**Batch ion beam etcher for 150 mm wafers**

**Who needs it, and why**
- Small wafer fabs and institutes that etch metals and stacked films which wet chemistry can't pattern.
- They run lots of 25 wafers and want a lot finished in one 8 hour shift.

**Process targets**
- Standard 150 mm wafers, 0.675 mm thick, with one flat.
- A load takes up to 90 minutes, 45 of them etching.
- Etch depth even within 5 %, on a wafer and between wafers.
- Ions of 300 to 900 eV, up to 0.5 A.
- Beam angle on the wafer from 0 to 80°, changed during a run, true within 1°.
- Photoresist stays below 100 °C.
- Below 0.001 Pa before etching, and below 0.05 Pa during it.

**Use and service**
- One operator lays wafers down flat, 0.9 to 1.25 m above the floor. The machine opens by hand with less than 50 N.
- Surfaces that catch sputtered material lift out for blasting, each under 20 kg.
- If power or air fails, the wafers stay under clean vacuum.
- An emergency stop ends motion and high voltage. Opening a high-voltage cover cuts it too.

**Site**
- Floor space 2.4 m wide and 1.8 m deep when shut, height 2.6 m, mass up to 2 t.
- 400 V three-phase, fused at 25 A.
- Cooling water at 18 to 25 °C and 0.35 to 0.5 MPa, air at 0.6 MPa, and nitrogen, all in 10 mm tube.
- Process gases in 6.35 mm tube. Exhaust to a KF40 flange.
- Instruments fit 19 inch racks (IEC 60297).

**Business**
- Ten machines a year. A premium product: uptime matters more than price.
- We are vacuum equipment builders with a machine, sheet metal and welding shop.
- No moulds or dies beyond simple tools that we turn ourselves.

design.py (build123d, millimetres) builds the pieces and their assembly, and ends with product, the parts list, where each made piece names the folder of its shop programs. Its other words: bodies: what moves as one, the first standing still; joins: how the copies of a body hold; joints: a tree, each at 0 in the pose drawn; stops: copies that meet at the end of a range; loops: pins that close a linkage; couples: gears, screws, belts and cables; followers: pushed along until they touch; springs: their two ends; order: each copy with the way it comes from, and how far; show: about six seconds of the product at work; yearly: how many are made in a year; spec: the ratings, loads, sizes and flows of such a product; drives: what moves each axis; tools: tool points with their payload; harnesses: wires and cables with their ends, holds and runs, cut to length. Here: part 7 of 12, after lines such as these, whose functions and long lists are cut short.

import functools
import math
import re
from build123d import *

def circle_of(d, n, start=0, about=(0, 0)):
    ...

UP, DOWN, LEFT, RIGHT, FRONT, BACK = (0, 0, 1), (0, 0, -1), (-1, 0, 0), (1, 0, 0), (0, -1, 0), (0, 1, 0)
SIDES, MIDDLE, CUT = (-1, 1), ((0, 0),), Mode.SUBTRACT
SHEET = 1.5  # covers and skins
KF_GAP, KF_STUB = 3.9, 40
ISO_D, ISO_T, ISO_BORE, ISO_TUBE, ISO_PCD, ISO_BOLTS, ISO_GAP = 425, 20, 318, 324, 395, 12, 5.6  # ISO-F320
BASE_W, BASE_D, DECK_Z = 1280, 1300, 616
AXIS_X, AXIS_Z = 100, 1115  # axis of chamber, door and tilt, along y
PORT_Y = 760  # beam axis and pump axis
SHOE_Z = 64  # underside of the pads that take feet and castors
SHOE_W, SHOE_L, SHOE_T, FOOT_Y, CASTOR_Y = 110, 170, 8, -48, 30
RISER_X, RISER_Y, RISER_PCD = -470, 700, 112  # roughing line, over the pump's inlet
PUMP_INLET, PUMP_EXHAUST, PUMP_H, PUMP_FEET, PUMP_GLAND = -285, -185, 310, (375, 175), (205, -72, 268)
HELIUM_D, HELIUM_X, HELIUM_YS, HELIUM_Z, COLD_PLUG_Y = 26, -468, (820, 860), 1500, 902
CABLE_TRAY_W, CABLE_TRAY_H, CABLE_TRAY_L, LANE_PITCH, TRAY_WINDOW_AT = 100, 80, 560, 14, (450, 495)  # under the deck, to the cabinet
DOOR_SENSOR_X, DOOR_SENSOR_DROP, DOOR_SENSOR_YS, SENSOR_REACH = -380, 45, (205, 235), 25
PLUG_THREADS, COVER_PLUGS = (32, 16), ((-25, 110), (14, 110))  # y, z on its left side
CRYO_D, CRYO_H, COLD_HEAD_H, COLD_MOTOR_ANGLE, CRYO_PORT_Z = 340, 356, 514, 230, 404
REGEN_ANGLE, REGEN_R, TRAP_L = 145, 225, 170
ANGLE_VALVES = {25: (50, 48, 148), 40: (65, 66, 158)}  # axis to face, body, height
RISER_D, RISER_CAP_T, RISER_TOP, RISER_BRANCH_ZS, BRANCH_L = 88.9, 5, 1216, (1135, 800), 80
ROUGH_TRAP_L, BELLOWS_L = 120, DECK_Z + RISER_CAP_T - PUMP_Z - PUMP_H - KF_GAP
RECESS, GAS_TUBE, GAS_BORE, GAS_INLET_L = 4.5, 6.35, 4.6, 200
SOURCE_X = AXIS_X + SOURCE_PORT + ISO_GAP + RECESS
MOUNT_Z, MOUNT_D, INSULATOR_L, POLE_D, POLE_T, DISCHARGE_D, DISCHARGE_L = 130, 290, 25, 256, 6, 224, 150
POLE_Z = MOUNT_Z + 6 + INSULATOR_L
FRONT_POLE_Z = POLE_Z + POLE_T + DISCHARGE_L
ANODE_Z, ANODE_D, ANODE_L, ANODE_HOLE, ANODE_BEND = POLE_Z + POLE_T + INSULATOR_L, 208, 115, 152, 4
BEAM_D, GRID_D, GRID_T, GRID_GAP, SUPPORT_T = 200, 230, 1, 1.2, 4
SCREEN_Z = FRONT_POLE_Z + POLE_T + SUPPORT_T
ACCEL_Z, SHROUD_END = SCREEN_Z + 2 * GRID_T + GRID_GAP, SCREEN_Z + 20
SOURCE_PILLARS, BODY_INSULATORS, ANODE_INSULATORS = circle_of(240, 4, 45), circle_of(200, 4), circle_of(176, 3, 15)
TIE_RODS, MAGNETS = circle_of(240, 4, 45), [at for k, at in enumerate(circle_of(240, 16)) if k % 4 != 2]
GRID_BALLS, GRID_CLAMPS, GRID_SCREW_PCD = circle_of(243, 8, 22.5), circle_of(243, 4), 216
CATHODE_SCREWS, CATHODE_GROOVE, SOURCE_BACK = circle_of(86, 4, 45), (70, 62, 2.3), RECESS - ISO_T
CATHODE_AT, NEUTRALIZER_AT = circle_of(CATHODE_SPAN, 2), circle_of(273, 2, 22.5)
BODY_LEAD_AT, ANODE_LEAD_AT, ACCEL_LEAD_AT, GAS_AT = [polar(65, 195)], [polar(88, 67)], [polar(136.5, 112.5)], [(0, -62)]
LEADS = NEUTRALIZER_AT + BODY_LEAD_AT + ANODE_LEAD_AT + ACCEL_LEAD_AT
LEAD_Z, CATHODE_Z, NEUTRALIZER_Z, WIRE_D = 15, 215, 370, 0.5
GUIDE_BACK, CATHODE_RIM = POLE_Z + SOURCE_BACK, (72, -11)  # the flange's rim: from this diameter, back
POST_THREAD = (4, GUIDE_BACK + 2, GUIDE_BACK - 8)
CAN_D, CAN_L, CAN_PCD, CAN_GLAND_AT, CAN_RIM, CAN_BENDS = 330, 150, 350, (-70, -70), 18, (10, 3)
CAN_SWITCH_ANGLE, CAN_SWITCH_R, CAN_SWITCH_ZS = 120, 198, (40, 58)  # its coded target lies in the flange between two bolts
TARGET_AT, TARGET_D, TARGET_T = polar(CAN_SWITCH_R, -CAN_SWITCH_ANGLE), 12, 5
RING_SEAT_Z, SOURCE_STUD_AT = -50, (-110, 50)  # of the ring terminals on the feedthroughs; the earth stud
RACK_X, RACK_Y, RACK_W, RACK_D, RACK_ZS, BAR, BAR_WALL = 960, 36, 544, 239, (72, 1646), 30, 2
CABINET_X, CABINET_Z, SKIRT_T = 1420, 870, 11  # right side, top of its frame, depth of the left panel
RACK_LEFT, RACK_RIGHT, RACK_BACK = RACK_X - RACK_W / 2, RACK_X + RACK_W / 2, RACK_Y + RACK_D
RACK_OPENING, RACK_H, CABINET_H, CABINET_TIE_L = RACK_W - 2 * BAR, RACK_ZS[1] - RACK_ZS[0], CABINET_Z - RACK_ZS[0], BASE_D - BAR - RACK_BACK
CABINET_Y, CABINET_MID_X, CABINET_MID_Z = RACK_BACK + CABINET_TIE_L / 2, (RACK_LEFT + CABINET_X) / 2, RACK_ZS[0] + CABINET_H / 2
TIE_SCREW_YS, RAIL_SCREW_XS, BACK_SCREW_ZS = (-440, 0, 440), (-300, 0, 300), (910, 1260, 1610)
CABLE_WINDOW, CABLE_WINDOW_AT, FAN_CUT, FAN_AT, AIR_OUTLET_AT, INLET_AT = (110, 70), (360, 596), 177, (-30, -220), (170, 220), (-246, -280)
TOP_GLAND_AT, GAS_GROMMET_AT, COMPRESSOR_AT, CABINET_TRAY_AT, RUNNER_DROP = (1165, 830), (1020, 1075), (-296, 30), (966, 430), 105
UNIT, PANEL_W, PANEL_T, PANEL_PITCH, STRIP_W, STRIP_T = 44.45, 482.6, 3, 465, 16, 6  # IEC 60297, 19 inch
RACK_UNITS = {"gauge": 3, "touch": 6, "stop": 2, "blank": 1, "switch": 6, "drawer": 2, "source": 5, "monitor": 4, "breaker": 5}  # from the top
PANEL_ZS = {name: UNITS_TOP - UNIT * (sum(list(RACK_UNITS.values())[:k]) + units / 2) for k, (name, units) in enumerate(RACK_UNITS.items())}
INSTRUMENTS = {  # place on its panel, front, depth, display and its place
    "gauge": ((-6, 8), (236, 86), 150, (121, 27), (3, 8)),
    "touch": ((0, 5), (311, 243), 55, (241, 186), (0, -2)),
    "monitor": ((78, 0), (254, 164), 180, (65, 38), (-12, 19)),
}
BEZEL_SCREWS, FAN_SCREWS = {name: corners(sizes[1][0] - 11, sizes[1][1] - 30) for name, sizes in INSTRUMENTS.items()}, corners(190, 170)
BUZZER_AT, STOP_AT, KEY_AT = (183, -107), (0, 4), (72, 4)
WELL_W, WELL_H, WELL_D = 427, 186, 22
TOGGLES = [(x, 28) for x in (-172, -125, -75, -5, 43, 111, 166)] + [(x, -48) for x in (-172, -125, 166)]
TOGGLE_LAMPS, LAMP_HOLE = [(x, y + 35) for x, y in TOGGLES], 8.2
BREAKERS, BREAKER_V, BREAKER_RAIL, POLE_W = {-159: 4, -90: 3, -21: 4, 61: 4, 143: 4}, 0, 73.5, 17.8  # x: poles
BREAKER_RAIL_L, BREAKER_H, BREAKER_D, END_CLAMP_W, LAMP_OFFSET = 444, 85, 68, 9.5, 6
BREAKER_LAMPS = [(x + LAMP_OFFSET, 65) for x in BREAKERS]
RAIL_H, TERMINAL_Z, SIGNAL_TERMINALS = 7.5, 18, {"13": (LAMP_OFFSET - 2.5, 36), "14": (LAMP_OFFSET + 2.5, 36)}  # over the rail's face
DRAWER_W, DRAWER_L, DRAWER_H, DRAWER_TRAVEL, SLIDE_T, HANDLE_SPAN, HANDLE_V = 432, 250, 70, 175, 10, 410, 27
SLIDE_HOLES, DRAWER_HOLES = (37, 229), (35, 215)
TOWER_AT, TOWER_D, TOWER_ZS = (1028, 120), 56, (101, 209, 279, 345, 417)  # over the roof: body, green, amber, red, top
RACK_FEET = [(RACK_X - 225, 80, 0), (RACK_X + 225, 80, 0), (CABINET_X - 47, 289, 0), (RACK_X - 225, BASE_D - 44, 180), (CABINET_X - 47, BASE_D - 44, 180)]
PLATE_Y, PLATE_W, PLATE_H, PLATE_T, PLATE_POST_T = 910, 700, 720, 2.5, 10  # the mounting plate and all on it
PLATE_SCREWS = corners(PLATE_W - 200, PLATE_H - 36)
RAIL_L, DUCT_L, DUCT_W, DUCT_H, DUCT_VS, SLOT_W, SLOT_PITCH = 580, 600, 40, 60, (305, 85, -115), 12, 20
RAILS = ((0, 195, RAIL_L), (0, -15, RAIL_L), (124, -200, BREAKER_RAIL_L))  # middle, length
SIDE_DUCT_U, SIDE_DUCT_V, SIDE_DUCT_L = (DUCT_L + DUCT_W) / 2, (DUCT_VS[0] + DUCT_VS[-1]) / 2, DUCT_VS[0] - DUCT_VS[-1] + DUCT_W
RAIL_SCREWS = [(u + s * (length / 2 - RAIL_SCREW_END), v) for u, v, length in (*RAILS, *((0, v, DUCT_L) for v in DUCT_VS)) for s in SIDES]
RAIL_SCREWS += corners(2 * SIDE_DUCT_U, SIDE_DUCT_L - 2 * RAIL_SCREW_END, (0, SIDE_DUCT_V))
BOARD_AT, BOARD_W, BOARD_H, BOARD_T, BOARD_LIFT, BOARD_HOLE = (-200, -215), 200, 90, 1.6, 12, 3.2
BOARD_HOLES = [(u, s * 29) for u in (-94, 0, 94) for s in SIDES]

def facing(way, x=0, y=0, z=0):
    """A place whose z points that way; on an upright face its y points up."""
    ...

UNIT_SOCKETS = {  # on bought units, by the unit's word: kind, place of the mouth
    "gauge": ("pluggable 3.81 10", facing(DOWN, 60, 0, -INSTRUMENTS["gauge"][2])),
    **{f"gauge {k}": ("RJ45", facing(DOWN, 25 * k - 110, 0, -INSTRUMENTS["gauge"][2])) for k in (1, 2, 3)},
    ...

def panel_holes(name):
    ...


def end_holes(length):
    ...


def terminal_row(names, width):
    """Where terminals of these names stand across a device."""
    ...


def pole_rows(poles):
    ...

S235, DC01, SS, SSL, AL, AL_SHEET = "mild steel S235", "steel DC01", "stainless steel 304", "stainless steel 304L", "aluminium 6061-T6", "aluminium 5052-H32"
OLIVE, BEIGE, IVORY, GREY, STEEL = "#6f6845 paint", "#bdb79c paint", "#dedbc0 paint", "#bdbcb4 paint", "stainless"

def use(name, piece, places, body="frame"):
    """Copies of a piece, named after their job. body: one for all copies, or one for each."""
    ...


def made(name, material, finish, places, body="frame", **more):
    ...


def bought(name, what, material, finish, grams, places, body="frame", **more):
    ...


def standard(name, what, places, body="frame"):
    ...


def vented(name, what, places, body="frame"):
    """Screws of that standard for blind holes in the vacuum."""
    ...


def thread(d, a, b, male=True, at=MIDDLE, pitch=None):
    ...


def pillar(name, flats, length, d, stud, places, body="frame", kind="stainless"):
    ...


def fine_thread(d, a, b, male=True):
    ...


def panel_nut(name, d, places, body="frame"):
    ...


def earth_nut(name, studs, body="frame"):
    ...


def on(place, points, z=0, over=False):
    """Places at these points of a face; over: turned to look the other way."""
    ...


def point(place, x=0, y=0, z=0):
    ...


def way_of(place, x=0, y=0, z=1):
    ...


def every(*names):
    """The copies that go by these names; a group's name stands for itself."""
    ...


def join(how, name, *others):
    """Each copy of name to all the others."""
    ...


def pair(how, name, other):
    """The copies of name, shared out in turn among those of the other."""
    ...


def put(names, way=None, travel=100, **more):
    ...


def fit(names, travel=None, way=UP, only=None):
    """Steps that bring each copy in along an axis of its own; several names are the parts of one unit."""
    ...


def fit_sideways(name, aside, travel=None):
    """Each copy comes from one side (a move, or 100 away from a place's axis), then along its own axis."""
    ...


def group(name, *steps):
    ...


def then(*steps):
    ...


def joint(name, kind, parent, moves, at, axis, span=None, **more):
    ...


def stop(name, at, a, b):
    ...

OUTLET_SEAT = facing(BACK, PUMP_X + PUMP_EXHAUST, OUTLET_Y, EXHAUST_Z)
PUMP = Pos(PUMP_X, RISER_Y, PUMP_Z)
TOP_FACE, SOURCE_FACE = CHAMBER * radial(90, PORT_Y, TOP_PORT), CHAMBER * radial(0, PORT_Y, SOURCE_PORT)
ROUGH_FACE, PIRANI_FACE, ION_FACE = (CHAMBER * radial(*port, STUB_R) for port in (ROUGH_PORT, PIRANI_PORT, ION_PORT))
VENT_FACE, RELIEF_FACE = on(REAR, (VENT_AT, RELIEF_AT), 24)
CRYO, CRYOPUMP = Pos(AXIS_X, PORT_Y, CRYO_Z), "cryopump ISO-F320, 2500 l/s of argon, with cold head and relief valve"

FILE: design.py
bought("Cryopump vessel", CRYOPUMP, SS, "chrome", 20000, CRYO)
bought("Cold head", CRYOPUMP, "aluminium, steel and copper", "aluminium", 13800, CRYO)
bought("Cold head motor", CRYOPUMP, "steel", "black paint", 5000, CRYO * Rot(0, 0, COLD_MOTOR_ANGLE) * facing(RIGHT, 70, 0, 434))
bought("Relief valve", CRYOPUMP, "aluminium", "#a8232c paint", 200, CRYO)
bought("ISO320 ring", "ISO320 stainless centring ring with its FKM seal", SS, STEEL, 380, [TOP_FACE, CRYO * Pos(0, 0, -ISO_GAP), SOURCE_FACE])
standard("Flange bolt", "ISO4017 M12x45", on(TOP_FACE, circle_of(ISO_PCD, ISO_BOLTS, 15), -ISO_T, True) + on(CRYO, circle_of(ISO_PCD, ISO_BOLTS, 15), ISO_T))

RISER, NEXT = Pos(RISER_X, RISER_Y), Pos(0, 0, KF_GAP)
INLET, EXHAUST, RISER_FACE = PUMP * Pos(PUMP_INLET, 0, PUMP_H) * Rot(0, 0, 180), PUMP * Pos(PUMP_EXHAUST, 0, PUMP_H), RISER * Pos(0, 0, RISER_TOP)
BRANCHES = [RISER * facing(BACK, 0, BRANCH_L, z) for z in RISER_BRANCH_ZS]
ROUGH_VALVE, VENT_VALVE = ROUGH_FACE * NEXT * Rot(0, 0, 180), VENT_FACE * NEXT * Rot(0, 0, -90)
REGEN_VALVE = CRYO * Rot(0, 0, REGEN_ANGLE) * Pos(REGEN_R, 0, CRYO_PORT_Z - ANGLE_VALVES[25][0]) * Rot(0, 0, 180)
ROUGH_SIDE, REGEN_SIDE, VENT_SIDE = (valve * facing(RIGHT, ANGLE_VALVES[size][0], 0, ANGLE_VALVES[size][0]) for valve, size in ((ROUGH_VALVE, 40), (REGEN_VALVE, 25), (VENT_VALVE, 25)))
TRAP = REGEN_VALVE * facing(DOWN) * NEXT
TRAP_FACE = TRAP * Pos(0, 0, TRAP_L)
OUTLET, VENT_LINE_FACE = (OUTLET_SEAT * facing(way, 0, 0, RISER_CAP_T / 2 + way[2] * KF_STUB) for way in (DOWN, UP))
made("Riser", SSL, STEEL, RISER * Pos(0, 0, DECK_Z + RISER_CAP_T))
made("Riser cap", SSL, STEEL, RISER * Pos(0, 0, RISER_TOP - KF_STUB))
ROUGH_TRAP_FACE = RISER_FACE * NEXT * Pos(0, 0, ROUGH_TRAP_L)
bought("Pump bellows", "stainless vacuum bellows, KF40 flange and weld end, 160 long, 10 of travel either way", SS, STEEL, 190, INLET * NEXT, flexible=True)
bought("Roughing trap", "in-line molecular sieve trap KF40", SS, STEEL, 1200, RISER_FACE * NEXT)
made("Riser collar", SSL, STEEL, RISER * Pos(0, 0, DECK_Z))
use("Riser flange", "KF40 stub", RISER_FACE)
use("Riser branch", "KF25 stub", BRANCHES)
use("Outlet collar", "Riser collar", OUTLET_SEAT)
use("Outlet flange", "KF40 stub", [OUTLET, VENT_LINE_FACE])
standard("Outlet screw", "ISO4762 M6x12", on(OUTLET_SEAT, circle_of(RISER_PCD, 2, 90), RISER_CAP_T))
standard("Collar screw", "ISO4762 M6x12", on(RISER, circle_of(RISER_PCD, 2, 90), DECK_Z + RISER_CAP_T))
join("weld", "Riser", "Riser collar", "Riser cap", "Riser branch")
join("weld", "Riser collar", "Pump bellows")
join("weld", "Riser cap", "Riser flange")
join("weld", "Outlet collar", "Outlet flange")
LARGE_VALVE = "aluminium high-vacuum angle valve KF40, bellows sealed, air to open, with 24 V pilot"
SMALL_VALVE = "aluminium high-vacuum angle valve KF25, bellows sealed, air to open"
bought("Roughing valve", LARGE_VALVE, "aluminium", "aluminium", 1100, ROUGH_VALVE)
bought("Roughing pilot", LARGE_VALVE, "PA6 and copper", "black plastic", 70, ROUGH_VALVE)
bought("Small valve", SMALL_VALVE, "aluminium", "aluminium", 300, [REGEN_VALVE, VENT_VALVE])
bought("Small valve actuator", SMALL_VALVE, "aluminium", "black anodised", 170, [REGEN_VALVE, VENT_VALVE])
bought("Foreline trap", "in-line molecular sieve trap KF25", SS, STEEL, 900, TRAP)
bought("Vent adapter", "soft-vent regulator KF25, preset to 0.05 MPa, with a restrictor for 50 l/min, 10 mm push-in", SS, STEEL, 380, VENT_SIDE * NEXT)
bought("Chamber relief", "spring-loaded overpressure valve KF25, opens at 30 mbar, 200 l/min at 50 mbar", SS, STEEL, 220, RELIEF_FACE * NEXT)  # 3.3 kN on the door at most
bought("Pirani gauge", "vacuum gauge KF25, Pirani", SS, "grey paint", 114, [PIRANI_FACE * NEXT, BRANCHES[1] * NEXT])
bought("Ion gauge", "vacuum gauge KF25, hot ion and Pirani", SS, "light grey paint", 294, ION_FACE * NEXT)
bought("Roughing hose", "corrugated stainless vacuum hose KF40, 450 long", SS, STEEL, 350, ROUGH_SIDE, flexible=True)
bought("Regeneration hose", "corrugated stainless vacuum hose KF25, 1100 long", SS, STEEL, 420, TRAP_FACE, flexible=True)
bought("Exhaust hose", "corrugated stainless vacuum hose KF40, 600 long", SS, STEEL, 480, EXHAUST, flexible=True)
KF40_FACES = [INLET, EXHAUST, ROUGH_FACE * Rot(0, 0, -90), ROUGH_SIDE * Rot(0, 0, 90), ROUGH_TRAP_FACE, OUTLET * Rot(0, 0, 90), RISER_FACE]
KF25_FACES = [PIRANI_FACE, BRANCHES[1], ION_FACE, VENT_FACE, REGEN_SIDE * Rot(0, 0, 90), REGEN_VALVE * facing(DOWN), TRAP_FACE, BRANCHES[0], VENT_SIDE * Rot(0, 0, 90), RELIEF_FACE]
bought("KF40 ring", "KF40 stainless centring ring with its FKM seal", SS, STEEL, 11, KF40_FACES)
bought("KF25 ring", "KF25 stainless centring ring with its FKM seal", SS, STEEL, 8, KF25_FACES)
bought("KF40 clamp", "hinged wing-nut clamp for KF40", "aluminium", "aluminium", 47, KF40_FACES)
bought("KF40 clamp back", "hinged wing-nut clamp for KF40", "aluminium", "aluminium", 33, KF40_FACES)
bought("KF25 clamp", "hinged wing-nut clamp for KF25", "aluminium", "aluminium", 36, KF25_FACES)
bought("KF25 clamp back", "hinged wing-nut clamp for KF25", "aluminium", "aluminium", 24, KF25_FACES)
for size, ends in ((40, [("Vane pump", "Pump bellows"), ("Vane pump", "Exhaust hose"), ("KF40 stub", "Roughing valve"), ("Roughing valve", "Roughing hose"),
                         ("Roughing trap", "Roughing hose"), ("Outlet flange-1", "Exhaust hose"), ("Riser flange", "Roughing trap")]),
                   (25, [("KF25 stub-1", "Pirani gauge-1"), ("Riser branch-2", "Pirani gauge-2"), ("KF25 stub-2", "Ion gauge"), ("KF25 stub-3", "Small valve-2"), ("Cryopump vessel", "Small valve-1"),
                         ("Small valve-1", "Foreline trap"), ("Foreline trap", "Regeneration hose"), ("Riser branch-1", "Regeneration hose"), ("Small valve-2", "Vent adapter"),
                         ("KF25 stub-4", "Chamber relief")])):
    for k, flanges in enumerate(ends, 1):
        join("clamp", f"KF{size} clamp-{k}", *flanges)
        join("clamp", f"KF{size} clamp back-{k}", *flanges)
HELIUM = [Pos(HELIUM_X, y, HELIUM_Z) for y in HELIUM_YS]
bought("Helium hose", "braided helium line 1/2 inch, 950 long, self-sealing couplings, 25 bar", SS, "#b4b4b0 paint", 900, HELIUM, threads=fine_thread(22, 0, -40))
panel_nut("Coupling nut", 22, [hose * facing(DOWN, 0, 0, -6) for hose in HELIUM])
COLD_PLUG = Pos(HELIUM_X, COLD_PLUG_Y, HELIUM_Z)  # takes the cold head's supply from the helium compressor
bought("Power plug", "round mains plug 480 V 16 A, 4 poles and leading earth, with coding pins and its finger-safe M32 socket", "aluminium", "black paint", 140, [],
       threads=fine_thread(PLUG_THREADS[0], 0, -14))  # each is coded to fit only its own socket
use("Cold head plug", "Power plug", COLD_PLUG)
panel_nut("Cold plug nut", PLUG_THREADS[0], COLD_PLUG * facing(DOWN, 0, 0, -6))


def kf_clamps(size, copies, travel=25):
    return fit(f"KF{size} clamp back", travel, BACK, copies) + fit(f"KF{size} clamp", travel, FRONT, copies)


then(group("valve roof", put("Valve roof"), put("Valve seat", DOWN), put(["Valve flange-2", "Actuator pad", "Valve rib-1", "Valve rib-2"], UP), put("Short rib", UP)),
     group("gate crank", put("Gate crank"), put("Crank roller", DOWN)),
     group("sprung gate", put("Gate"), put("Gate spring", RIGHT, 30)),
     group("gate", put("Gate carriage"), put("@sprung gate", LEFT), fit("Gate roller", 20), put("Gate rail-1", FRONT), put("Gate rail-2", BACK),
           fit("Gate rail screw"), fit("Guide roller", 30), put("Gate seal", UP), fit("Carriage wheel", 20), put("@gate crank", UP)),
     group("gate valve", put("Valve floor"), put("Valve wall", UP), put(["Valve track", "Strike plate"], UP), put("Upper track", UP), put(["Valve flange-1", "Valve beam", "Valve rib-3", "Valve rib-4"], DOWN),
           put("@valve roof", UP), put("Bonnet flange", RIGHT),  # both halves are relieved and milled while they are open, and then closed by a light seal weld
           put("Gate bush-1", path=[[0, 0, -20], [320, 0, 0]]), *(put(seal, UP, 40) for seal in every("Gate shaft seal")), put("Gate bush-2", UP, 40),  # a bolt draws the lower bush up into its seat
           put("@gate", RIGHT, 900), put("Gate shaft", UP), fit("Crank set screw", 280),
           put(["Gate actuator case", "Gate actuator pinion", "Gate switch"], UP), fit("Gate actuator screw"), put("Gate pilot valve", LEFT, 40), fit("Pilot valve screw"),
           put("Bonnet seal", RIGHT), put("Bonnet cover", RIGHT), fit("Bonnet screw")),
     put("ISO320 ring-1", UP), put("@gate valve", UP), put("ISO320 ring-2", UP),
     put(["Cryopump vessel", "Cold head", "Cold head motor", "Relief valve"], UP), fit_sideways("Flange bolt", CRYO),
     group("riser", put("Riser"), put("Riser collar", DOWN), put("Riser cap", UP), put("Pump bellows", DOWN), fit("Riser flange", 20), fit("Riser branch", 30)),
     group("outlet", put("Outlet collar"), fit("Outlet flange", 20), put("KF40 ring-6", FRONT)), put("@outlet", BACK), fit("Outlet screw"),
     fit("KF40 ring", 10, only=[1, 2, 3]), put("@riser", path=[[0, 0, 220], [-300, 0, 0]]), fit("Collar screw"), fit("KF40 ring", 10, only=[7]), fit("Roughing trap", 30), put("Exhaust hose", in_place="threaded"),
     fit(["Roughing valve", "Roughing pilot"], 30), *(kf_clamps(40, [k], travel) for k, travel in ((1, 70), (2, 70), (3, 130))),
     *(put(f"KF40 {half}-7", path=[[0, 45 * s, 0], [-300, 0, 0]]) for half, s in (("clamp back", 1), ("clamp", -1))),
     *(put(f"KF40 {half}-6", path=[way_of(KF40_FACES[5], 0, 120 * s, 0), [0, 200, 0]]) for half, s in (("clamp back", 1), ("clamp", -1))),
     fit("KF40 ring", 10, only=[4, 5]), put("Roughing hose", in_place="threaded"), kf_clamps(40, [4, 5]),  # the vacuum hoses are bent into place
     fit("KF25 ring", 10, only=[1, 2, 3, 4]), fit("KF25 ring", 10, DOWN, [5]), fit("Pirani gauge", 140), fit("Ion gauge", 30),
     fit(["Small valve", "Small valve actuator"], 30, LEFT, [1]), fit(["Small valve", "Small valve actuator"], 30, UP, [2]), fit("KF25 ring", 10, only=[6]), fit("Foreline trap", 30),
     fit("KF25 ring", 10, only=[7, 8, 9, 10]), put("Regeneration hose", in_place="threaded"), fit("Vent adapter", 30), fit("Chamber relief", 30), kf_clamps(25, range(1, 11)),
     put("Helium hose", UP, 60), fit("Coupling nut", 50), put("Cold head plug", UP), fit("Cold plug nut", 30))
then(put("Window panel", RIGHT), put("Cable membrane", RIGHT), fit("Flush pull", 20, only=(3, 4)), fit("Base panel screw", only=range(7, 13)))

# ---- Ion source
SOURCE = facing(LEFT, SOURCE_X, PORT_Y, AXIS_Z)
ALUMINA, POLE_STEEL, GAS_STEEL = "ceramic Al2O3", "stainless steel 430", "stainless steel 316L"
CATHODE = SOURCE * Pos(0, 0, SOURCE_BACK)
made("Source flange", SSL, STEEL, SOURCE)
made("Cathode flange", SSL, STEEL, CATHODE)
standard("Cathode seal", "ORING 62x3", CATHODE * Pos(0, 0, -CATHODE_GROOVE[2] / 2))
standard("Cathode screw", "ISO4762 M6x20", on(CATHODE, CATHODE_SCREWS, CATHODE_RIM[1], True))
standard("Source bolt", "ISO4017 M12x45", on(SOURCE, circle_of(ISO_PCD, ISO_BOLTS, 15), RECESS + ISO_GAP + ISO_T))
bought("Power feedthrough", "weld-in ceramic feedthrough, one pin, 30 A 5 kV, M4 studs and nut", SS, "white", 45, on(CATHODE, CATHODE_AT) + on(SOURCE, LEADS), threads=thread(4, LEAD_Z, LEAD_Z + 8))
bought("Cathode guide", "alumina insulator plug 52 x 21.5, two stepped holes", ALUMINA, "white", 165, SOURCE * Pos(0, 0, POLE_Z))
made("Cathode post", "molybdenum", "steel", on(SOURCE, CATHODE_AT), threads=thread(*POST_THREAD))
bought("Post sleeve", "alumina tube 14 x 8.1, ends ground to 12", ALUMINA, "white", 88, on(SOURCE, NEUTRALIZER_AT))
made("Neutralizer post", "molybdenum", "steel", on(SOURCE, NEUTRALIZER_AT))
made("Body lead", "molybdenum", "steel", on(SOURCE, BODY_LEAD_AT))
use("Cathode lead", "Body lead", on(CATHODE, CATHODE_AT))
made("Anode lead", SS, STEEL, on(SOURCE, ANODE_LEAD_AT))
made("Accelerator lead", SS, STEEL, on(SOURCE, ACCEL_LEAD_AT))
bought("Cathode filament", "tungsten cathode filament, 36 between its eyes", "tungsten", "steel", None, SOURCE * Pos(0, 0, CATHODE_Z))
bought("Neutralizer filament", "tungsten neutralizer filament, 273 between its eyes", "tungsten", "steel", None, SOURCE * Pos(0, 0, NEUTRALIZER_Z) * Rot(0, 0, 22.5))
vented("Filament screw", "ISO4762 M4x12", on(SOURCE, CATHODE_AT, CATHODE_Z + WIRE_D) + on(SOURCE, NEUTRALIZER_AT, NEUTRALIZER_Z + WIRE_D))
vented("Terminal screw", "ISO4762 M4x12", on(SOURCE, BODY_LEAD_AT, POLE_Z + POLE_T) + on(SOURCE, ANODE_LEAD_AT, ANODE_Z + SHEET) + on(SOURCE, ACCEL_LEAD_AT, ACCEL_Z + SUPPORT_T))
made("Gas inlet", GAS_STEEL, STEEL, on(SOURCE, GAS_AT))
bought("Gas union", "twin-ferrule tube union 6.35", GAS_STEEL, STEEL, 38, on(SOURCE, GAS_AT, -GAS_INLET_L - 5))
bought("Gas isolator", "ceramic gas isolator 2 kV, compression ends 6.35", ALUMINA, "white", 90, on(SOURCE, GAS_AT))
made("Gas distributor", SS, STEEL, on(SOURCE, GAS_AT))
pillar("Source pillar", 17, MOUNT_Z, 8, 8, on(SOURCE, SOURCE_PILLARS), kind="vented stainless")
made("Source plate", SS, STEEL, SOURCE * Pos(0, 0, MOUNT_Z))
standard("Source plate screw", "ISO4762 M8x25", on(SOURCE, SOURCE_PILLARS, MOUNT_Z + 6))
bought("Post insulator", "alumina standoff 18 x 25, M5 stud and insert", ALUMINA, "white", 25, on(SOURCE, BODY_INSULATORS, MOUNT_Z + 6) + on(SOURCE, ANODE_INSULATORS, POLE_Z + POLE_T),
       threads=thread(5, 0, -6) + thread(5, INSULATOR_L, INSULATOR_L - 9, False))
made("Rear pole", POLE_STEEL, STEEL, SOURCE * Pos(0, 0, POLE_Z))
vented("Pole screw", "ISO7380 M5x10", on(SOURCE, BODY_INSULATORS, POLE_Z + POLE_T - 2))
made("Anode", SS, STEEL, SOURCE * Pos(0, 0, ANODE_Z))
vented("Anode screw", "ISO7380 M5x10", on(SOURCE, ANODE_INSULATORS, ANODE_Z + SHEET))
made("Discharge wall", SS, STEEL, SOURCE * Pos(0, 0, POLE_Z + POLE_T - 1))
bought("Source magnet", "AlNiCo 5 rod magnet 12 x 154", "AlNiCo", "blackened steel", 127, on(SOURCE, MAGNETS, POLE_Z + POLE_T - 2))
pillar("Tie rod", 8, DISCHARGE_L, 5, 6, on(SOURCE, TIE_RODS, POLE_Z + POLE_T), kind="vented stainless")
made("Front pole", POLE_STEEL, STEEL, SOURCE * Pos(0, 0, FRONT_POLE_Z))
made("Screen support", SS, STEEL, SOURCE * Pos(0, 0, SCREEN_Z - SUPPORT_T))
standard("Tie rod screw", "ISO7380 M5x25", on(SOURCE, TIE_RODS, SCREEN_Z))
GRIDS = [SOURCE * Pos(0, 0, SCREEN_Z), SOURCE * facing(DOWN, 0, 0, ACCEL_Z)]
made("Screen grid", "graphite", "graphite", GRIDS[0])
made("Accelerator grid", "graphite", "graphite", GRIDS[1])
bought("Grid screw", "silver-plated shoulder screw M3, shoulder 4 x 1", SS, STEEL, 0.6, [place for face in GRIDS for place in on(face, circle_of(GRID_SCREW_PCD, 4, 12))], threads=thread(3, 0, -3))
bought("Ball insulator", "alumina ball 6", ALUMINA, "white", 0.5, on(SOURCE, GRID_BALLS, (SCREEN_Z + ACCEL_Z) / 2))
made("Accelerator support", SS, STEEL, SOURCE * Pos(0, 0, ACCEL_Z))
bought("Grid bush", "alumina shoulder bush 4.2 x 7 x 9", ALUMINA, "white", 2, on(SOURCE, GRID_CLAMPS, ACCEL_Z + SUPPORT_T))
standard("Grid clamp screw", "ISO4762 M4x16", on(SOURCE, GRID_CLAMPS, ACCEL_Z + SUPPORT_T + 5))
made("Shroud", SS, STEEL, SOURCE)
made("Sputter cover", SS, STEEL, SOURCE * Pos(0, 0, SHROUD_END))
standard("Shroud screw", "ISO7380 M3x6", [SOURCE * Rot(0, 0, angle) * facing(RIGHT, MOUNT_D / 2 + 1.6, 0, MOUNT_Z + 3) for angle in (0, 90, 180, 270)])
CAN = SOURCE * facing(DOWN, 0, 0, SOURCE_BACK)
made("Terminal can", "aluminium 3003-H14", "aluminium", CAN)
standard("Can screw", "ISO7380 M5x12", on(CAN, circle_of(CAN_PCD, 4), SHEET))
bought("Cable gland", "nickel-plated gland M32 for 14 to 21 mm cable", "brass", "nickel", 95, CAN * Pos(*CAN_GLAND_AT, CAN_L), threads=fine_thread(32, 0, -8))
panel_nut("Can gland nut", 32, CAN * facing(DOWN, *CAN_GLAND_AT, CAN_L - SHEET))
CAN_SIDE, SOURCE_STUD = CAN * Rot(0, 0, CAN_SWITCH_ANGLE), SOURCE * facing(DOWN, *SOURCE_STUD_AT, SOURCE_BACK)
CAN_SWITCH = CAN_SIDE * facing(DOWN, CAN_SWITCH_R, 0, SENSOR_REACH)
made("Can switch bracket", SS, STEEL, CAN_SIDE)
standard("Can bracket screw", "ISO7380 M4x8", [CAN_SIDE * facing(LEFT, CAN_D / 2 - SHEET - 0.05, 0, z) for z in CAN_SWITCH_ZS])
CODED_SWITCH = "coded safety switch M12 x 50, 24 V, one solid-state output and one dry contact"
bought("Can switch", CODED_SWITCH, SS, STEEL, 30, CAN_SWITCH, threads=fine_thread(12, 0, -26))
bought("Switch target", "coded target 12 x 5 for a safety switch", "PBT", "black plastic", 2, SOURCE * Pos(*TARGET_AT, SOURCE_BACK))
join("glue", "Switch target", "Source flange")
panel_nut("Can switch nut", 12, CAN_SWITCH * facing(DOWN, 0, 0, -3))
use("Source stud", "Earth stud", SOURCE_STUD)
earth_nut("Source earth nut", [SOURCE_STUD])
join("weld", "Source flange", *every("Power feedthrough")[2:], "Gas inlet", "Source stud")
join("weld", "Cathode flange", *every("Power feedthrough")[:2])
join("weld", "Shroud", "Sputter cover")
join("crimp", "Gas inlet", "Gas union")  # ferrules swaged by a nut
join("weld", "Gas distributor", "Rear pole")
join("crimp", "Gas isolator", "Gas inlet", "Gas distributor")  # ferrules swaged by a nut

then(group("rear pole", put("Rear pole"), put("Gas distributor", LEFT)),
     group("accelerator", put("Accelerator support"), put("Accelerator grid", RIGHT), fit("Grid screw", only=range(5, 9))),
     group("shroud", put("Shroud"), put("Sputter cover", LEFT)),
     group("ion source", put("Source flange"), put([*every("Power feedthrough")[2:], "Gas inlet", "Source stud"], RIGHT), put("Switch target", RIGHT), put("Gas isolator", LEFT), put("Source pillar", LEFT),
           put(["Neutralizer post", "Body lead", "Anode lead", "Accelerator lead"], LEFT), put("Source plate", LEFT, 260), fit("Source plate screw"),
           fit("Post insulator", 20, only=range(1, 5)), put("@rear pole", LEFT, 300), fit("Pole screw"), fit("Terminal screw", only=[1]), fit("Post insulator", 20, only=range(5, 8)),
           put("Anode", LEFT, 200), fit("Anode screw"), fit("Terminal screw", only=[2]),
           put(["Discharge wall", "Source magnet", "Tie rod"], LEFT, 220), put("Front pole", LEFT), put("Screen support", LEFT), fit("Tie rod screw"), put("Screen grid", LEFT),
           fit("Grid screw", only=range(1, 5)), put("Ball insulator", LEFT), put("@accelerator", LEFT), put("Grid bush", LEFT), fit("Grid clamp screw"), fit("Terminal screw", only=[3]),
           put("Post sleeve", LEFT, 260), put("@shroud", LEFT, 260), fit("Shroud screw"), put("Neutralizer filament", LEFT), fit("Filament screw", only=[3, 4])),
     put("ISO320 ring-3", RIGHT), put("@ion source", RIGHT, 420), fit_sideways("Source bolt", SOURCE),
     group("cathode", put("Cathode flange"), put(every("Power feedthrough")[:2], RIGHT), put("Cathode lead", LEFT), put("Cathode guide", LEFT), put("Cathode post", LEFT),
           put("Cathode filament", LEFT), fit("Filament screw", only=[1, 2]), put("Cathode seal", LEFT, 260)),
     put("@cathode", RIGHT, 270), fit("Cathode screw"),
     group("terminal can", put("Terminal can"), put("Cable gland", RIGHT), put("Can gland nut", LEFT),
           fit("Can switch bracket", 30, RIGHT), fit("Can bracket screw"), fit("Can switch", 40), fit("Can switch nut", 40)))

# ---- Console and power cabinet
STILE_XS, STILE_YS = (RACK_LEFT + BAR / 2, RACK_RIGHT - BAR / 2), (RACK_Y + BAR / 2, RACK_BACK - BAR / 2)
LOW_Z, WAIST_Z, HIGH_Z, FLOOR_Z, POST_X, POST_Y = RACK_ZS[0] + BAR / 2, CABINET_Z - BAR / 2, RACK_ZS[1] - BAR / 2, RACK_ZS[0] + BAR, CABINET_X - BAR / 2, BASE_D - BAR / 2
PANELS = {name: facing(FRONT, RACK_X, RACK_Y, z) for name, z in PANEL_ZS.items()}
made("Stile", S235, OLIVE, [])
use("Front stile", "Stile", [Pos(x, STILE_YS[0], sum(RACK_ZS) / 2) for x in STILE_XS])
use("Rear stile", "Stile", [Pos(x, STILE_YS[1], sum(RACK_ZS) / 2) for x in STILE_XS])
made("Rack rail", S235, OLIVE, [Pos(RACK_X, y, z) for y in STILE_YS for z in (LOW_Z, HIGH_Z)] + [Pos(RACK_X, STILE_YS[1], WAIST_Z)])
made("Rack tie", S235, OLIVE, [Pos(x, sum(STILE_YS) / 2, z) for x in STILE_XS for z in (LOW_Z, HIGH_Z)])
made("Cabinet post", S235, OLIVE, [Pos(x, y, CABINET_MID_Z) for x, y in ((STILE_XS[0], POST_Y), (POST_X, POST_Y), (POST_X, STILE_YS[1]))])
made("Cabinet tie", S235, OLIVE, [Pos(x, CABINET_Y, WAIST_Z) for x in STILE_XS])
use("Cabinet sill", "Cabinet tie", [Pos(x, CABINET_Y, LOW_Z) for x in STILE_XS])
use("Cabinet side tie", "Cabinet tie", [Pos(POST_X, CABINET_Y, z) for z in (LOW_Z, WAIST_Z)])
made("Cabinet rear rail", S235, OLIVE, [Pos(CABINET_MID_X, POST_Y, z) for z in (LOW_Z, WAIST_Z)])
made("Cabinet front rail", S235, OLIVE, [Pos((RACK_RIGHT + CABINET_X - BAR) / 2, STILE_YS[1], z) for z in (LOW_Z, WAIST_Z)])
made("Plate post", S235, OLIVE, [Pos(RACK_RIGHT, PLATE_Y + u, CABINET_MID_Z) for u, _ in PLATE_SCREWS[::2]])
RACK_SHOES = [Pos(x, y, SHOE_Z) * Rot(0, 0, turn) for x, y, turn in RACK_FEET]
made("Foot plate", S235, OLIVE, RACK_SHOES)
made("Rack strip", S235, OLIVE, [Pos(RACK_X + s * RACK_OPENING / 2, RACK_Y + PANEL_T + STRIP_T / 2) * Rot(0, 0, 90 + 90 * s) for s in SIDES])
made("Supply runner", S235, OLIVE, [Pos(RACK_X + s * RACK_OPENING / 2, RACK_Y + 225, PANEL_ZS["source"] - RUNNER_DROP) * Rot(0, 0, 90 + 90 * s) for s in SIDES])
use("Cabinet tray", "Cable tray", Pos(*CABINET_TRAY_AT, PANEL_ZS["source"] - RUNNER_DROP - 3 - CABLE_TRAY_H))
made("Slide carrier", S235, OLIVE, [Pos(RACK_X + s * (RACK_OPENING - STRIP_W) / 2, RACK_Y, PANEL_ZS["drawer"]) for s in SIDES])
made("Breaker bridge", S235, OLIVE, PANELS["breaker"] * Pos(0, BREAKER_V))
made("Console roof", DC01, OLIVE, Pos(0, 0, RACK_ZS[1]))
made("Console left skin", DC01, OLIVE, Pos(RACK_LEFT, 0))
made("Console right skin", DC01, OLIVE, Pos(RACK_RIGHT, 0))
made("Console floor", DC01, OLIVE, Pos(0, 0, FLOOR_Z))
made("Cabinet floor", DC01, OLIVE, Pos(0, 0, FLOOR_Z))
made("Cabinet top", DC01, OLIVE, Pos(0, 0, CABINET_Z))
made("Cabinet front", DC01, OLIVE, Pos(0, RACK_BACK - BAR))
made("Cabinet skirt", DC01, OLIVE, facing(RIGHT, RACK_LEFT - SKIRT_T, (BASE_D + RACK_Y) / 2, CABINET_MID_Z + SHEET / 2))
join("weld", "Front stile", "Rack rail-1", "Rack rail-2")
join("weld", "Rear stile", "Rack rail-3", "Rack rail-4", "Rack rail-5")
for member in ("Rack tie", "Supply runner", "Slide carrier"):
    pair("weld", member, "Front stile")
for member in ("Rack tie", "Supply runner", "Slide carrier", "Cabinet sill", "Cabinet tie"):
    pair("weld", member, "Rear stile")
pair("weld", "Rack strip", "Front stile")
join("weld", "Breaker bridge", "Front stile")
join("weld", "Cabinet tray", "Supply runner")
join("weld", "Cabinet post-1", "Cabinet sill-1", "Cabinet tie-1", "Cabinet rear rail", "Foot plate-4", "Cabinet skirt")
join("weld", "Cabinet post-2", "Cabinet side tie", "Cabinet rear rail", "Foot plate-5")
join("weld", "Cabinet post-3", "Cabinet side tie", "Cabinet front rail", "Foot plate-3", "Cabinet front")
join("weld", "Rear stile-1", "Console left skin")

join("weld", "Rear stile-2", "Cabinet front rail", "Console right skin")
join("weld", "Front stile-1", "Foot plate-1", "Console left skin", "Cabinet skirt")
join("weld", "Front stile-2", "Foot plate-2", "Console right skin")
join("weld", "Cabinet rear rail-1", "Cabinet sill-2")
join("weld", "Cabinet tie-2", "Cabinet rear rail-2", "Plate post")
join("weld", "Cabinet floor", "Cabinet sill", "Cabinet side tie-1", "Plate post")
join("weld", "Cabinet top", "Cabinet tie", "Cabinet side tie-2")
join("weld", "Console floor", "Rack tie-1", "Rack tie-3")
join("weld", "Console roof", "Rack rail-2", "Rack rail-4")
use("Rack foot", "Levelling foot", [shoe * Pos(0, 0, -SHOE_Z) for shoe in RACK_SHOES])
standard("Rack foot nut", "ISO4032 M12", [shoe * facing(DOWN) for shoe in RACK_SHOES])
RACK_CASTORS = [shoe * Pos(0, CASTOR_Y - FOOT_Y) * Rot(0, 0, 60) for shoe in RACK_SHOES]
use("Rack castor", "Castor", RACK_CASTORS)

CONSOLE_BACK, CABINET_SIDE, CABINET_REAR = facing(BACK, RACK_X, RACK_BACK), facing(RIGHT, CABINET_X, CABINET_Y, CABINET_MID_Z), facing(BACK, CABINET_MID_X, BASE_D, CABINET_MID_Z)
made("Console back", DC01, OLIVE, CONSOLE_BACK)
made("Cabinet side", DC01, OLIVE, CABINET_SIDE)
made("Cabinet rear", DC01, OLIVE, CABINET_REAR)
standard("Cabinet screw", "ISO7380 M4x8", on(CONSOLE_BACK, [(x - RACK_X, z) for x in STILE_XS for z in BACK_SCREW_ZS], SHEET)
         + [place for face, row in ((CABINET_SIDE, TIE_SCREW_YS), (CABINET_REAR, RAIL_SCREW_XS)) for place in on(face, [(u, z - CABINET_MID_Z) for u in row for z in (LOW_Z, WAIST_Z)], SHEET)])
use("Cabinet membrane", "Cable membrane", [facing(RIGHT, RACK_LEFT - SKIRT_T, *at) for at in (CABLE_WINDOW_AT, TRAY_WINDOW_AT)])
use("Cabinet fan", "Filter fan", CABINET_REAR * Pos(*FAN_AT, SHEET))
GLANDS = [CABINET_REAR * Pos(*INLET_AT, SHEET), Pos(*TOP_GLAND_AT, CABINET_Z + SHEET)]
use("Cabinet gland", "Cable gland", GLANDS)
panel_nut("Gland nut", 32, [gland * facing(DOWN, 0, 0, -SHEET) for gland in GLANDS])
COMPRESSOR_PLUG = CABINET_REAR * Pos(*COMPRESSOR_AT, SHEET)
# The stop button leaves this outlet live, so that the cryopump stays cold and keeps its gas
use("Compressor plug", "Power plug", COMPRESSOR_PLUG)
panel_nut("Compressor plug nut", PLUG_THREADS[0], COMPRESSOR_PLUG * facing(DOWN, 0, 0, -SHEET))
CABINET_STUDS = [facing(LEFT, POST_X - BAR / 2, POST_Y, 200), facing(FRONT, 1360, BASE_D, 160)]  # frame and rear panel
use("Cabinet stud", "Earth stud", CABINET_STUDS)
earth_nut("Cabinet earth nut", CABINET_STUDS)
join("weld", "Cabinet stud-1", "Cabinet post-2")
join("weld", "Cabinet stud-2", "Cabinet rear")
join("press", "Cabinet membrane", "Cabinet skirt")  # it holds by its lip
standard("Fan screw", "ISO7380 M4x8", on(CABINET_REAR * Pos(*FAN_AT), FAN_SCREWS, 0, True))

made("Gauge panel", AL_SHEET, IVORY, PANELS["gauge"])
made("Screen panel", AL_SHEET, IVORY, PANELS["touch"])
made("Stop panel", AL_SHEET, IVORY, PANELS["stop"])
made("Blank panel", AL_SHEET, IVORY, PANELS["blank"])
made("Switch panel", AL_SHEET, IVORY, PANELS["switch"])
WELL = PANELS["switch"] * Pos(0, 0, -WELL_D)
made("Switch well", AL_SHEET, IVORY, WELL * Pos(0, 0, -2))
made("Drawer frame", AL_SHEET, GREY, PANELS["drawer"])
made("Monitor panel", AL_SHEET, IVORY, PANELS["monitor"])
made("Breaker panel", AL_SHEET, IVORY, PANELS["breaker"])
join("weld", "Switch well", "Switch panel")
standard("Rack screw", "ISO7380 M5x12", [PANELS[name] * Pos(u, v) for name in RACK_UNITS for u, v in panel_holes(name) if name != "breaker" or v < 0])
bought("Thumb screw", "knurled thumb screw M5 x 10", "steel", "blackened steel", 14, on(PANELS["breaker"], panel_holes("breaker")[1::2]), threads=thread(5, 0, -10))
FACES = {name: PANELS[name] * Pos(*sizes[0]) for name, sizes in INSTRUMENTS.items()}
READOUT, TOUCH, MONITOR = "vacuum gauge controller, three channels, two set points, 24 V 20 W", "touch panel 12 inch, 4 : 3, 24 V 12 W", "cryopump temperature monitor for a silicon diode, 24 V 10 W"
SUPPLY = "DC ion source power supply, 19 inch 5 U, 1000 V 0.6 A beam, 5 kV socket, interlock loop, 400 V 2500 W"
bought("Gauge readout", READOUT, "steel and plastics", "white plastic", 1400, FACES["gauge"], threads=thread(3, 0, 4.5, False, BEZEL_SCREWS["gauge"]))
bought("Gauge display", READOUT, "glass", "#22202c plastic", 12, FACES["gauge"] * Pos(*INSTRUMENTS["gauge"][4]))
bought("Touch panel", TOUCH, "pc-abs v0", "#262826 plastic", 1900, FACES["touch"], threads=thread(3, 0, 4.5, False, BEZEL_SCREWS["touch"]))
bought("Touch screen", TOUCH, "glass", "#b4bcc4 plastic", 170, FACES["touch"] * Pos(*INSTRUMENTS["touch"][4]))
bought("Temperature monitor", MONITOR, "steel and plastics", "#d8dade plastic", 2300, FACES["monitor"], threads=thread(3, 0, 4.5, False, BEZEL_SCREWS["monitor"]))
bought("Monitor display", MONITOR, "glass", "#22202c plastic", 9, FACES["monitor"] * Pos(*INSTRUMENTS["monitor"][4]))
standard("Instrument screw", "ISO7380 M3x6", [place for name in INSTRUMENTS for place in on(FACES[name], BEZEL_SCREWS[name], -PANEL_T, True)])
OUTPUT = UNIT_SOCKETS["source output"][1]
bought("Source supply", SUPPLY, "steel and copper", "#101012 paint", 27000, PANELS["source"], threads=[{"male": True, "d": 48, "pitch": 1.5, "from": point(OUTPUT, 0, 0, -8), "to": point(OUTPUT)}])
bought("Source plug", "high-voltage round plug 5 kV, 7 poles 25 A, leading earth and two bridged interlock pins that part first", "aluminium and PTFE", "nickel", 280, PANELS["source"] * OUTPUT,
       threads=thread(48, -7, 0, False, pitch=1.5))
bought("Supply screen", SUPPLY, "glass", "#c8d2e0 plastic", 70, PANELS["source"])
for glass, bezel in (("Gauge display", "Gauge readout"), ("Touch screen", "Touch panel"), ("Monitor display", "Temperature monitor"), ("Supply screen", "Source supply")):
    join("glue", glass, bezel)  # bedded on foam tape by the unit's maker
STOP, KEY, BUZZER = PANELS["stop"] * Pos(*STOP_AT), PANELS["stop"] * Pos(*KEY_AT), PANELS["touch"] * Pos(*BUZZER_AT)
KEY_SWITCH = "panel key switch 22 mm, auto and manual maintained, jog sprung"
bought("Stop guard", "guard collar for a 22 mm stop button", "PA6", "black plastic", 45, STOP)
bought("Stop button", "emergency stop button 22 mm, 40 mm head, twist release", "PA6", "#b02434 plastic", 28, STOP * Pos(0, 0, 2), threads=fine_thread(22, 0, -20))
bought("Key switch", KEY_SWITCH, "zinc alloy", "chrome", 36, KEY * Rot(0, 0, 45), threads=fine_thread(22, 0, -18))
bought("Switch key", KEY_SWITCH, "brass", "black plastic", 9, KEY * Rot(0, 0, 45))
bought("Contact block", "contact block for 22 mm buttons, two contacts, with its fixing ring", "PA6", "grey plastic", 32, [place * facing(DOWN, 0, 0, -PANEL_T) for place in (STOP, KEY)],
       threads=fine_thread(22, 0, 18, False))
bought("Buzzer", "panel buzzer 16 mm, 24 V", "ABS", "black plastic", 14, BUZZER, threads=fine_thread(16, 0, -20))
panel_nut("Buzzer nut", 16, BUZZER * facing(DOWN, 0, 0, -PANEL_T))
bought("Toggle switch", "miniature toggle, bush M6, one pole, 3 A", "brass", "nickel", 5, on(WELL, TOGGLES, -2), threads=fine_thread(6, 0, 8))
panel_nut("Toggle nut", 6, on(WELL, TOGGLES))
bought("Pilot lamp", "push-fit panel indicator lamp 8 mm, LED, 24 V DC, green", "PA6", "#8fa070 plastic", 2, on(WELL, TOGGLE_LAMPS) + on(PANELS["breaker"], BREAKER_LAMPS))
join("press", "Switch well", *every("Pilot lamp")[: len(TOGGLES)])  # they hold by their ribs
join("press", "Breaker panel", *every("Pilot lamp")[len(TOGGLES) :])
TOWER, LIGHT_TOWER = Pos(*TOWER_AT, RACK_ZS[1] + SHEET), "light tower 56 mm, 3 segments, tube 100, LED 24 V"
bought("Tower body", LIGHT_TOWER, "ABS and aluminium", "#e4e4e2 plastic", 260, TOWER, threads=fine_thread(22, 0, -14))
bought("Green lens", LIGHT_TOWER, "polycarbonate", "#4cc4ac plastic", 70, TOWER)
bought("Amber lens", LIGHT_TOWER, "polycarbonate", "#f4b440 plastic", 70, TOWER)
bought("Red lens", LIGHT_TOWER, "polycarbonate", "#e4483c plastic", 70, TOWER)
panel_nut("Tower nut", 22, TOWER * facing(DOWN, 0, 0, -SHEET))

DRAWER, BALL_SLIDE = PANELS["drawer"], "two-rail ball slide 27 x 250, travel 175, 12 kg"
SLIDES = [Location(Plane((RACK_X + s * (DRAWER_W / 2 + SLIDE_T), RACK_Y + PANEL_T, PANEL_ZS["drawer"]), BACK, (-s, 0, 0))) for s in SIDES]
HANDLE_POSTS = [(s * HANDLE_SPAN / 2, 0) for s in SIDES]
made("Drawer", DC01, GREY, Pos(RACK_X, RACK_Y + DRAWER_L / 2, PANEL_ZS["drawer"] - DRAWER_H / 2), "drawer")
made("Drawer front", AL_SHEET, GREY, DRAWER, "drawer")
bought("Drawer handle", "bar handle 16 x 428, M5 at 410", "aluminium", "aluminium", 250, DRAWER * Pos(0, HANDLE_V, PANEL_T), "drawer", threads=thread(5, 0, 12, False, HANDLE_POSTS))
standard("Handle screw", "ISO7380 M5x12", on(DRAWER * Pos(0, HANDLE_V), HANDLE_POSTS, -2, True), "drawer")
bought("Slide outer rail", BALL_SLIDE, "zinc steel", "zinc steel", 74, SLIDES)
bought("Slide inner rail", BALL_SLIDE, "zinc steel", "zinc steel", 56, SLIDES, "drawer")
standard("Slide screw", "ISO7380 M4x8", [slide * Pos(x, 0, 1) for slide in SLIDES for x in SLIDE_HOLES])
standard("Drawer screw", "ISO7380 M4x8", [slide * facing(DOWN, x, 0, SLIDE_T - 1) for slide in SLIDES for x in DRAWER_HOLES], "drawer")
joint("drawer", "slide", "frame", "drawer", point(DRAWER), FRONT, (0, DRAWER_TRAVEL), holds_by="hand")
stop("drawer", 0, "Drawer front-1", "Drawer frame-1")
stop("drawer", DRAWER_TRAVEL, "Slide inner rail-1", "Slide outer rail-1")

PLATE, BREAKER_ROW = facing(RIGHT, RACK_RIGHT + PLATE_T, PLATE_Y, CABINET_MID_Z), PANELS["breaker"] * Pos(0, BREAKER_V, -BREAKER_RAIL)
DUCTS, SIDE_DUCTS = [PLATE * Pos(0, v) for v in DUCT_VS], [PLATE * Pos(s * SIDE_DUCT_U, SIDE_DUCT_V) * Rot(0, 0, 90) for s in SIDES]
BOARD = PLATE * Pos(*BOARD_AT, BOARD_LIFT)
made("Mounting plate", DC01, "zinc steel", PLATE * Pos(0, 0, -PLATE_T))
standard("Plate screw", "ISO7380 M6x16", on(PLATE, PLATE_SCREWS))
bought("Breaker rail", f"top-hat rail 35 x 7.5, {BREAKER_RAIL_L} long", "zinc steel", "zinc steel", 150, BREAKER_ROW)
bought("Device rail", f"top-hat rail 35 x 7.5, {RAIL_L} long", "zinc steel", "zinc steel", 200, [PLATE * Pos(u, v) for u, v, _ in RAILS[:2]])
use("Terminal rail", "Breaker rail", PLATE * Pos(*RAILS[2][:2]))
for duct, length, places in (("Wire duct", DUCT_L, DUCTS), ("Side duct", SIDE_DUCT_L, SIDE_DUCTS)):
    for piece, grams in ((duct, 0.2 * length), (f"{duct} lid", 0.1 * length)):
        bought(piece, f"slotted wiring duct {DUCT_W} x {DUCT_H} with lid, {length} long", "PVC", "grey plastic", grams, places)
    pair("snap", f"{duct} lid", duct)
standard("Rail screw", "ISO7380 M5x12", on(PLATE, RAIL_SCREWS, 1))
standard("Breaker rail screw", "ISO7380 M5x12", on(BREAKER_ROW, end_holes(BREAKER_RAIL_L), 1))
made("Interlock board", "FR4", "green", BOARD)
pillar("Board pillar", 5.5, BOARD_LIFT, 3, 6, on(BOARD, BOARD_HOLES, -BOARD_LIFT))
standard("Board screw", "ISO7380 M3x6", on(BOARD, BOARD_HOLES, BOARD_T))


def numbered(pattern, count, first=0):
    return [pattern.format(first + k) for k in range(count)]


def strip_rows(count):
    return numbered("{}a", count, 1), numbered("{}b", count, 1)


STRIPS = {  # the nets on the terminals; neighbours of one net are bridged, and PE grips the rail
    "X1": ["PE", "U", "V", "W", *["CONTROL_N"] * 4, *["PE"] * 6, "N", "L3", "L2", "L1"],
    "X3": ["A+", "A-", "B+", "B-", "M+", "M-", "PE", "+24V_PLC", "LEAK", *["DRIVES"] * 3, *["LOOP_1"] * 2, *["LOOP_2"] * 2, *["0V"] * 11, "+24V_PLC", "SHUTTER_IS_OPEN", "SHUTTER_IS_SHUT"],
    "X4": [*["+24V_PLC"] * 7, *["+24V_RACK"] * 2, *["+24V_GAS"] * 2, *["SAFE"] * 2, *["AGND"] * 6, *["0V"] * 11],
}
SUPPLY_ROWS = "+1 +2 -1 -2".split(), "PE N L".split()
RAIL_DEVICES = {  # what, grams, width, height, depth, terminals in its top, in its foot
    "Contactor": ("three-pole contactor 25 A with mirror contact and 24 V coil", 254, 45, 85, 96, "A1 1 3 5 21".split(), "A2 2 4 6 22".split()),
    "Control supply": ("24 V 20 A supply for a top-hat rail", 1039, 85, 125, 128, *SUPPLY_ROWS),
    "Stepper supply": ("48 V 5 A supply for a top-hat rail", 900, 63, 125, 114, *SUPPLY_ROWS),
    "Stepper drive": ("rail stepper drive 48 V 6 A, step and direction", 480, 48, 125, 97, "A+ A- B+ B- V+ V-".split(), "STEP DIR COM AL+ AL-".split()),
    "Rotation drive": ("rail DC motor drive 24 V 6 A, set by 0 to 10 V", 200, 35, 100, 110, "M+ M- V+ V-".split(), "RUN OK SET AGND".split()),
    "Controller": ("programmable controller, 14 inputs, 10 outputs, two Ethernet ports, 24 V", 415, 110, 100, 75, ["L+", "M", *numbered("I{}", 14)], ["3L+", "3M", "4M", *numbered("Q{}", 10)]),
    "Digital module": ("controller module, 16 inputs, 16 outputs, 24 V", 310, 70, 100, 75, ["L+", "M", *numbered("I{}", 16)], ["3L+", "3M", *numbered("Q{}", 16), "4M"]),
    "Analogue module": ("analogue controller module, 4 inputs, 2 outputs, 24 V", 220, 45, 100, 75, ["L+", "M", *numbered("I{}", 4), "IM", "IM2"], "Q0 Q1 QM QM2".split()),
    "Safety relay": ("two-channel emergency stop relay, 24 V", 200, 22.5, 99, 109, "A1 S11 S12 S21 S22".split(), "A2 S34 13 14".split()),
    "Fuse terminals": ("rail fuse terminals, bridged in threes, with fuses 5 x 20 of 4, 4, 2, 2, 2.5 and 6.3 A", 110, 49.2, 72, 56, *strip_rows(6)),
    "Power terminals": ("rail terminals 6 mm2 41 A, block of 18 with bridges", 250, 147.6, 47.7, 42, *strip_rows(len(STRIPS["X1"]))),
    "Signal terminals": ("rail terminals 2.5 mm2 24 A, block of 30 with bridges", 210, 156, 47.7, 42, *strip_rows(len(STRIPS["X3"]))),
}
TAGS = {
    "K1": "Contactor", "K2": "Contactor", "K3": "Contactor", "K4": "Safety relay", "G1": "Control supply", "G2": "Stepper supply", "U1": "Stepper drive", "U2": "Rotation drive",
    "A1": "Controller", "A2": "Digital module", "A3": "Digital module", "A4": "Analogue module", "A5": "Analogue module",
    "X1": "Power terminals", "X2": "Fuse terminals", "X3": "Signal terminals", "X4": "Signal terminals", "|": "End clamp",
}
RAIL_ROWS = ("| U2 | U1 | K1 | G2 | G1 | X2 | K2 K3 |", "| A1 A2 A3 A4 A5 K4 X4 |", "| X3 | X1 |")  # from the front
ON_RAILS = {"End clamp": on(BREAKER_ROW, [(x + s * (2 * POLE_W + END_CLAMP_W / 2), 0) for x, s in zip((min(BREAKERS), max(BREAKERS)), SIDES)], RAIL_H)}
RAIL_STEPS, TAGGED, TERMINALS = [], {}, {}
CLAMPED_RAILS = [rail for rail, row in zip(every("Breaker rail", "Device rail", "Terminal rail"), ("| |", *RAIL_ROWS)) for _ in range(row.count("|"))]


def on_rail(tag, device, place, w, h=0, depth=0, *rows):
    """A copy on a rail, and the mouths of its terminals by names such as "K1.A1"."""
    ON_RAILS.setdefault(device, []).append(place)
    TAGGED[tag] = f"{device}-{len(ON_RAILS[device])}"
    for way, row in zip((BACK, FRONT), rows):
        TERMINALS.update({f"{tag}.{pin}": place * facing(way, u, way[1] * h / 2, TERMINAL_Z) for pin, u in terminal_row(row, w).items()})


for k, (x, poles) in enumerate(BREAKERS.items(), 1):  # main, vane pump, control, helium compressor, source supply
    on_rail(f"Q{k}", {3: "Three", 4: "Four"}[poles] + " pole breaker", BREAKER_ROW * Pos(x, 0, RAIL_H), poles * POLE_W, BREAKER_H, BREAKER_D, *pole_rows(poles))
    TERMINALS.update({f"Q{k}.{pin}": BREAKER_ROW * facing(BACK, x + u, BREAKER_H / 2, RAIL_H + z) for pin, (u, z) in SIGNAL_TERMINALS.items()})
for (u, v, length), row in zip(RAILS, RAIL_ROWS):
    edge = u + 20 - length / 2
    for tag in row.split():
        sizes = (END_CLAMP_W,) if tag == "|" else RAIL_DEVICES[TAGS[tag]][2:]
        on_rail(tag, TAGS[tag], PLATE * Pos(edge + sizes[0] / 2, v, RAIL_H), *sizes)
        RAIL_STEPS.append(put(TAGGED[tag], BACK, RAIL_L))
        edge += sizes[0]
bought("Four pole breaker", "circuit breaker 4-pole C 400 V with signal contact: 25 A main, 10 A branches", "PA6-GF30 V0", "black plastic", 272, ON_RAILS["Four pole breaker"])
bought("Three pole breaker", "circuit breaker 3-pole K 5 A 400 V with signal contact", "PA6-GF30 V0", "black plastic", 204, ON_RAILS["Three pole breaker"])
for device, (what, grams, *_) in RAIL_DEVICES.items():
    bought(device, what, "PA6-GF30 V0", "light grey plastic", grams, ON_RAILS[device])
bought("End clamp", "clip-on rail end clamp", "PA6", "grey plastic", 10, ON_RAILS["End clamp"])
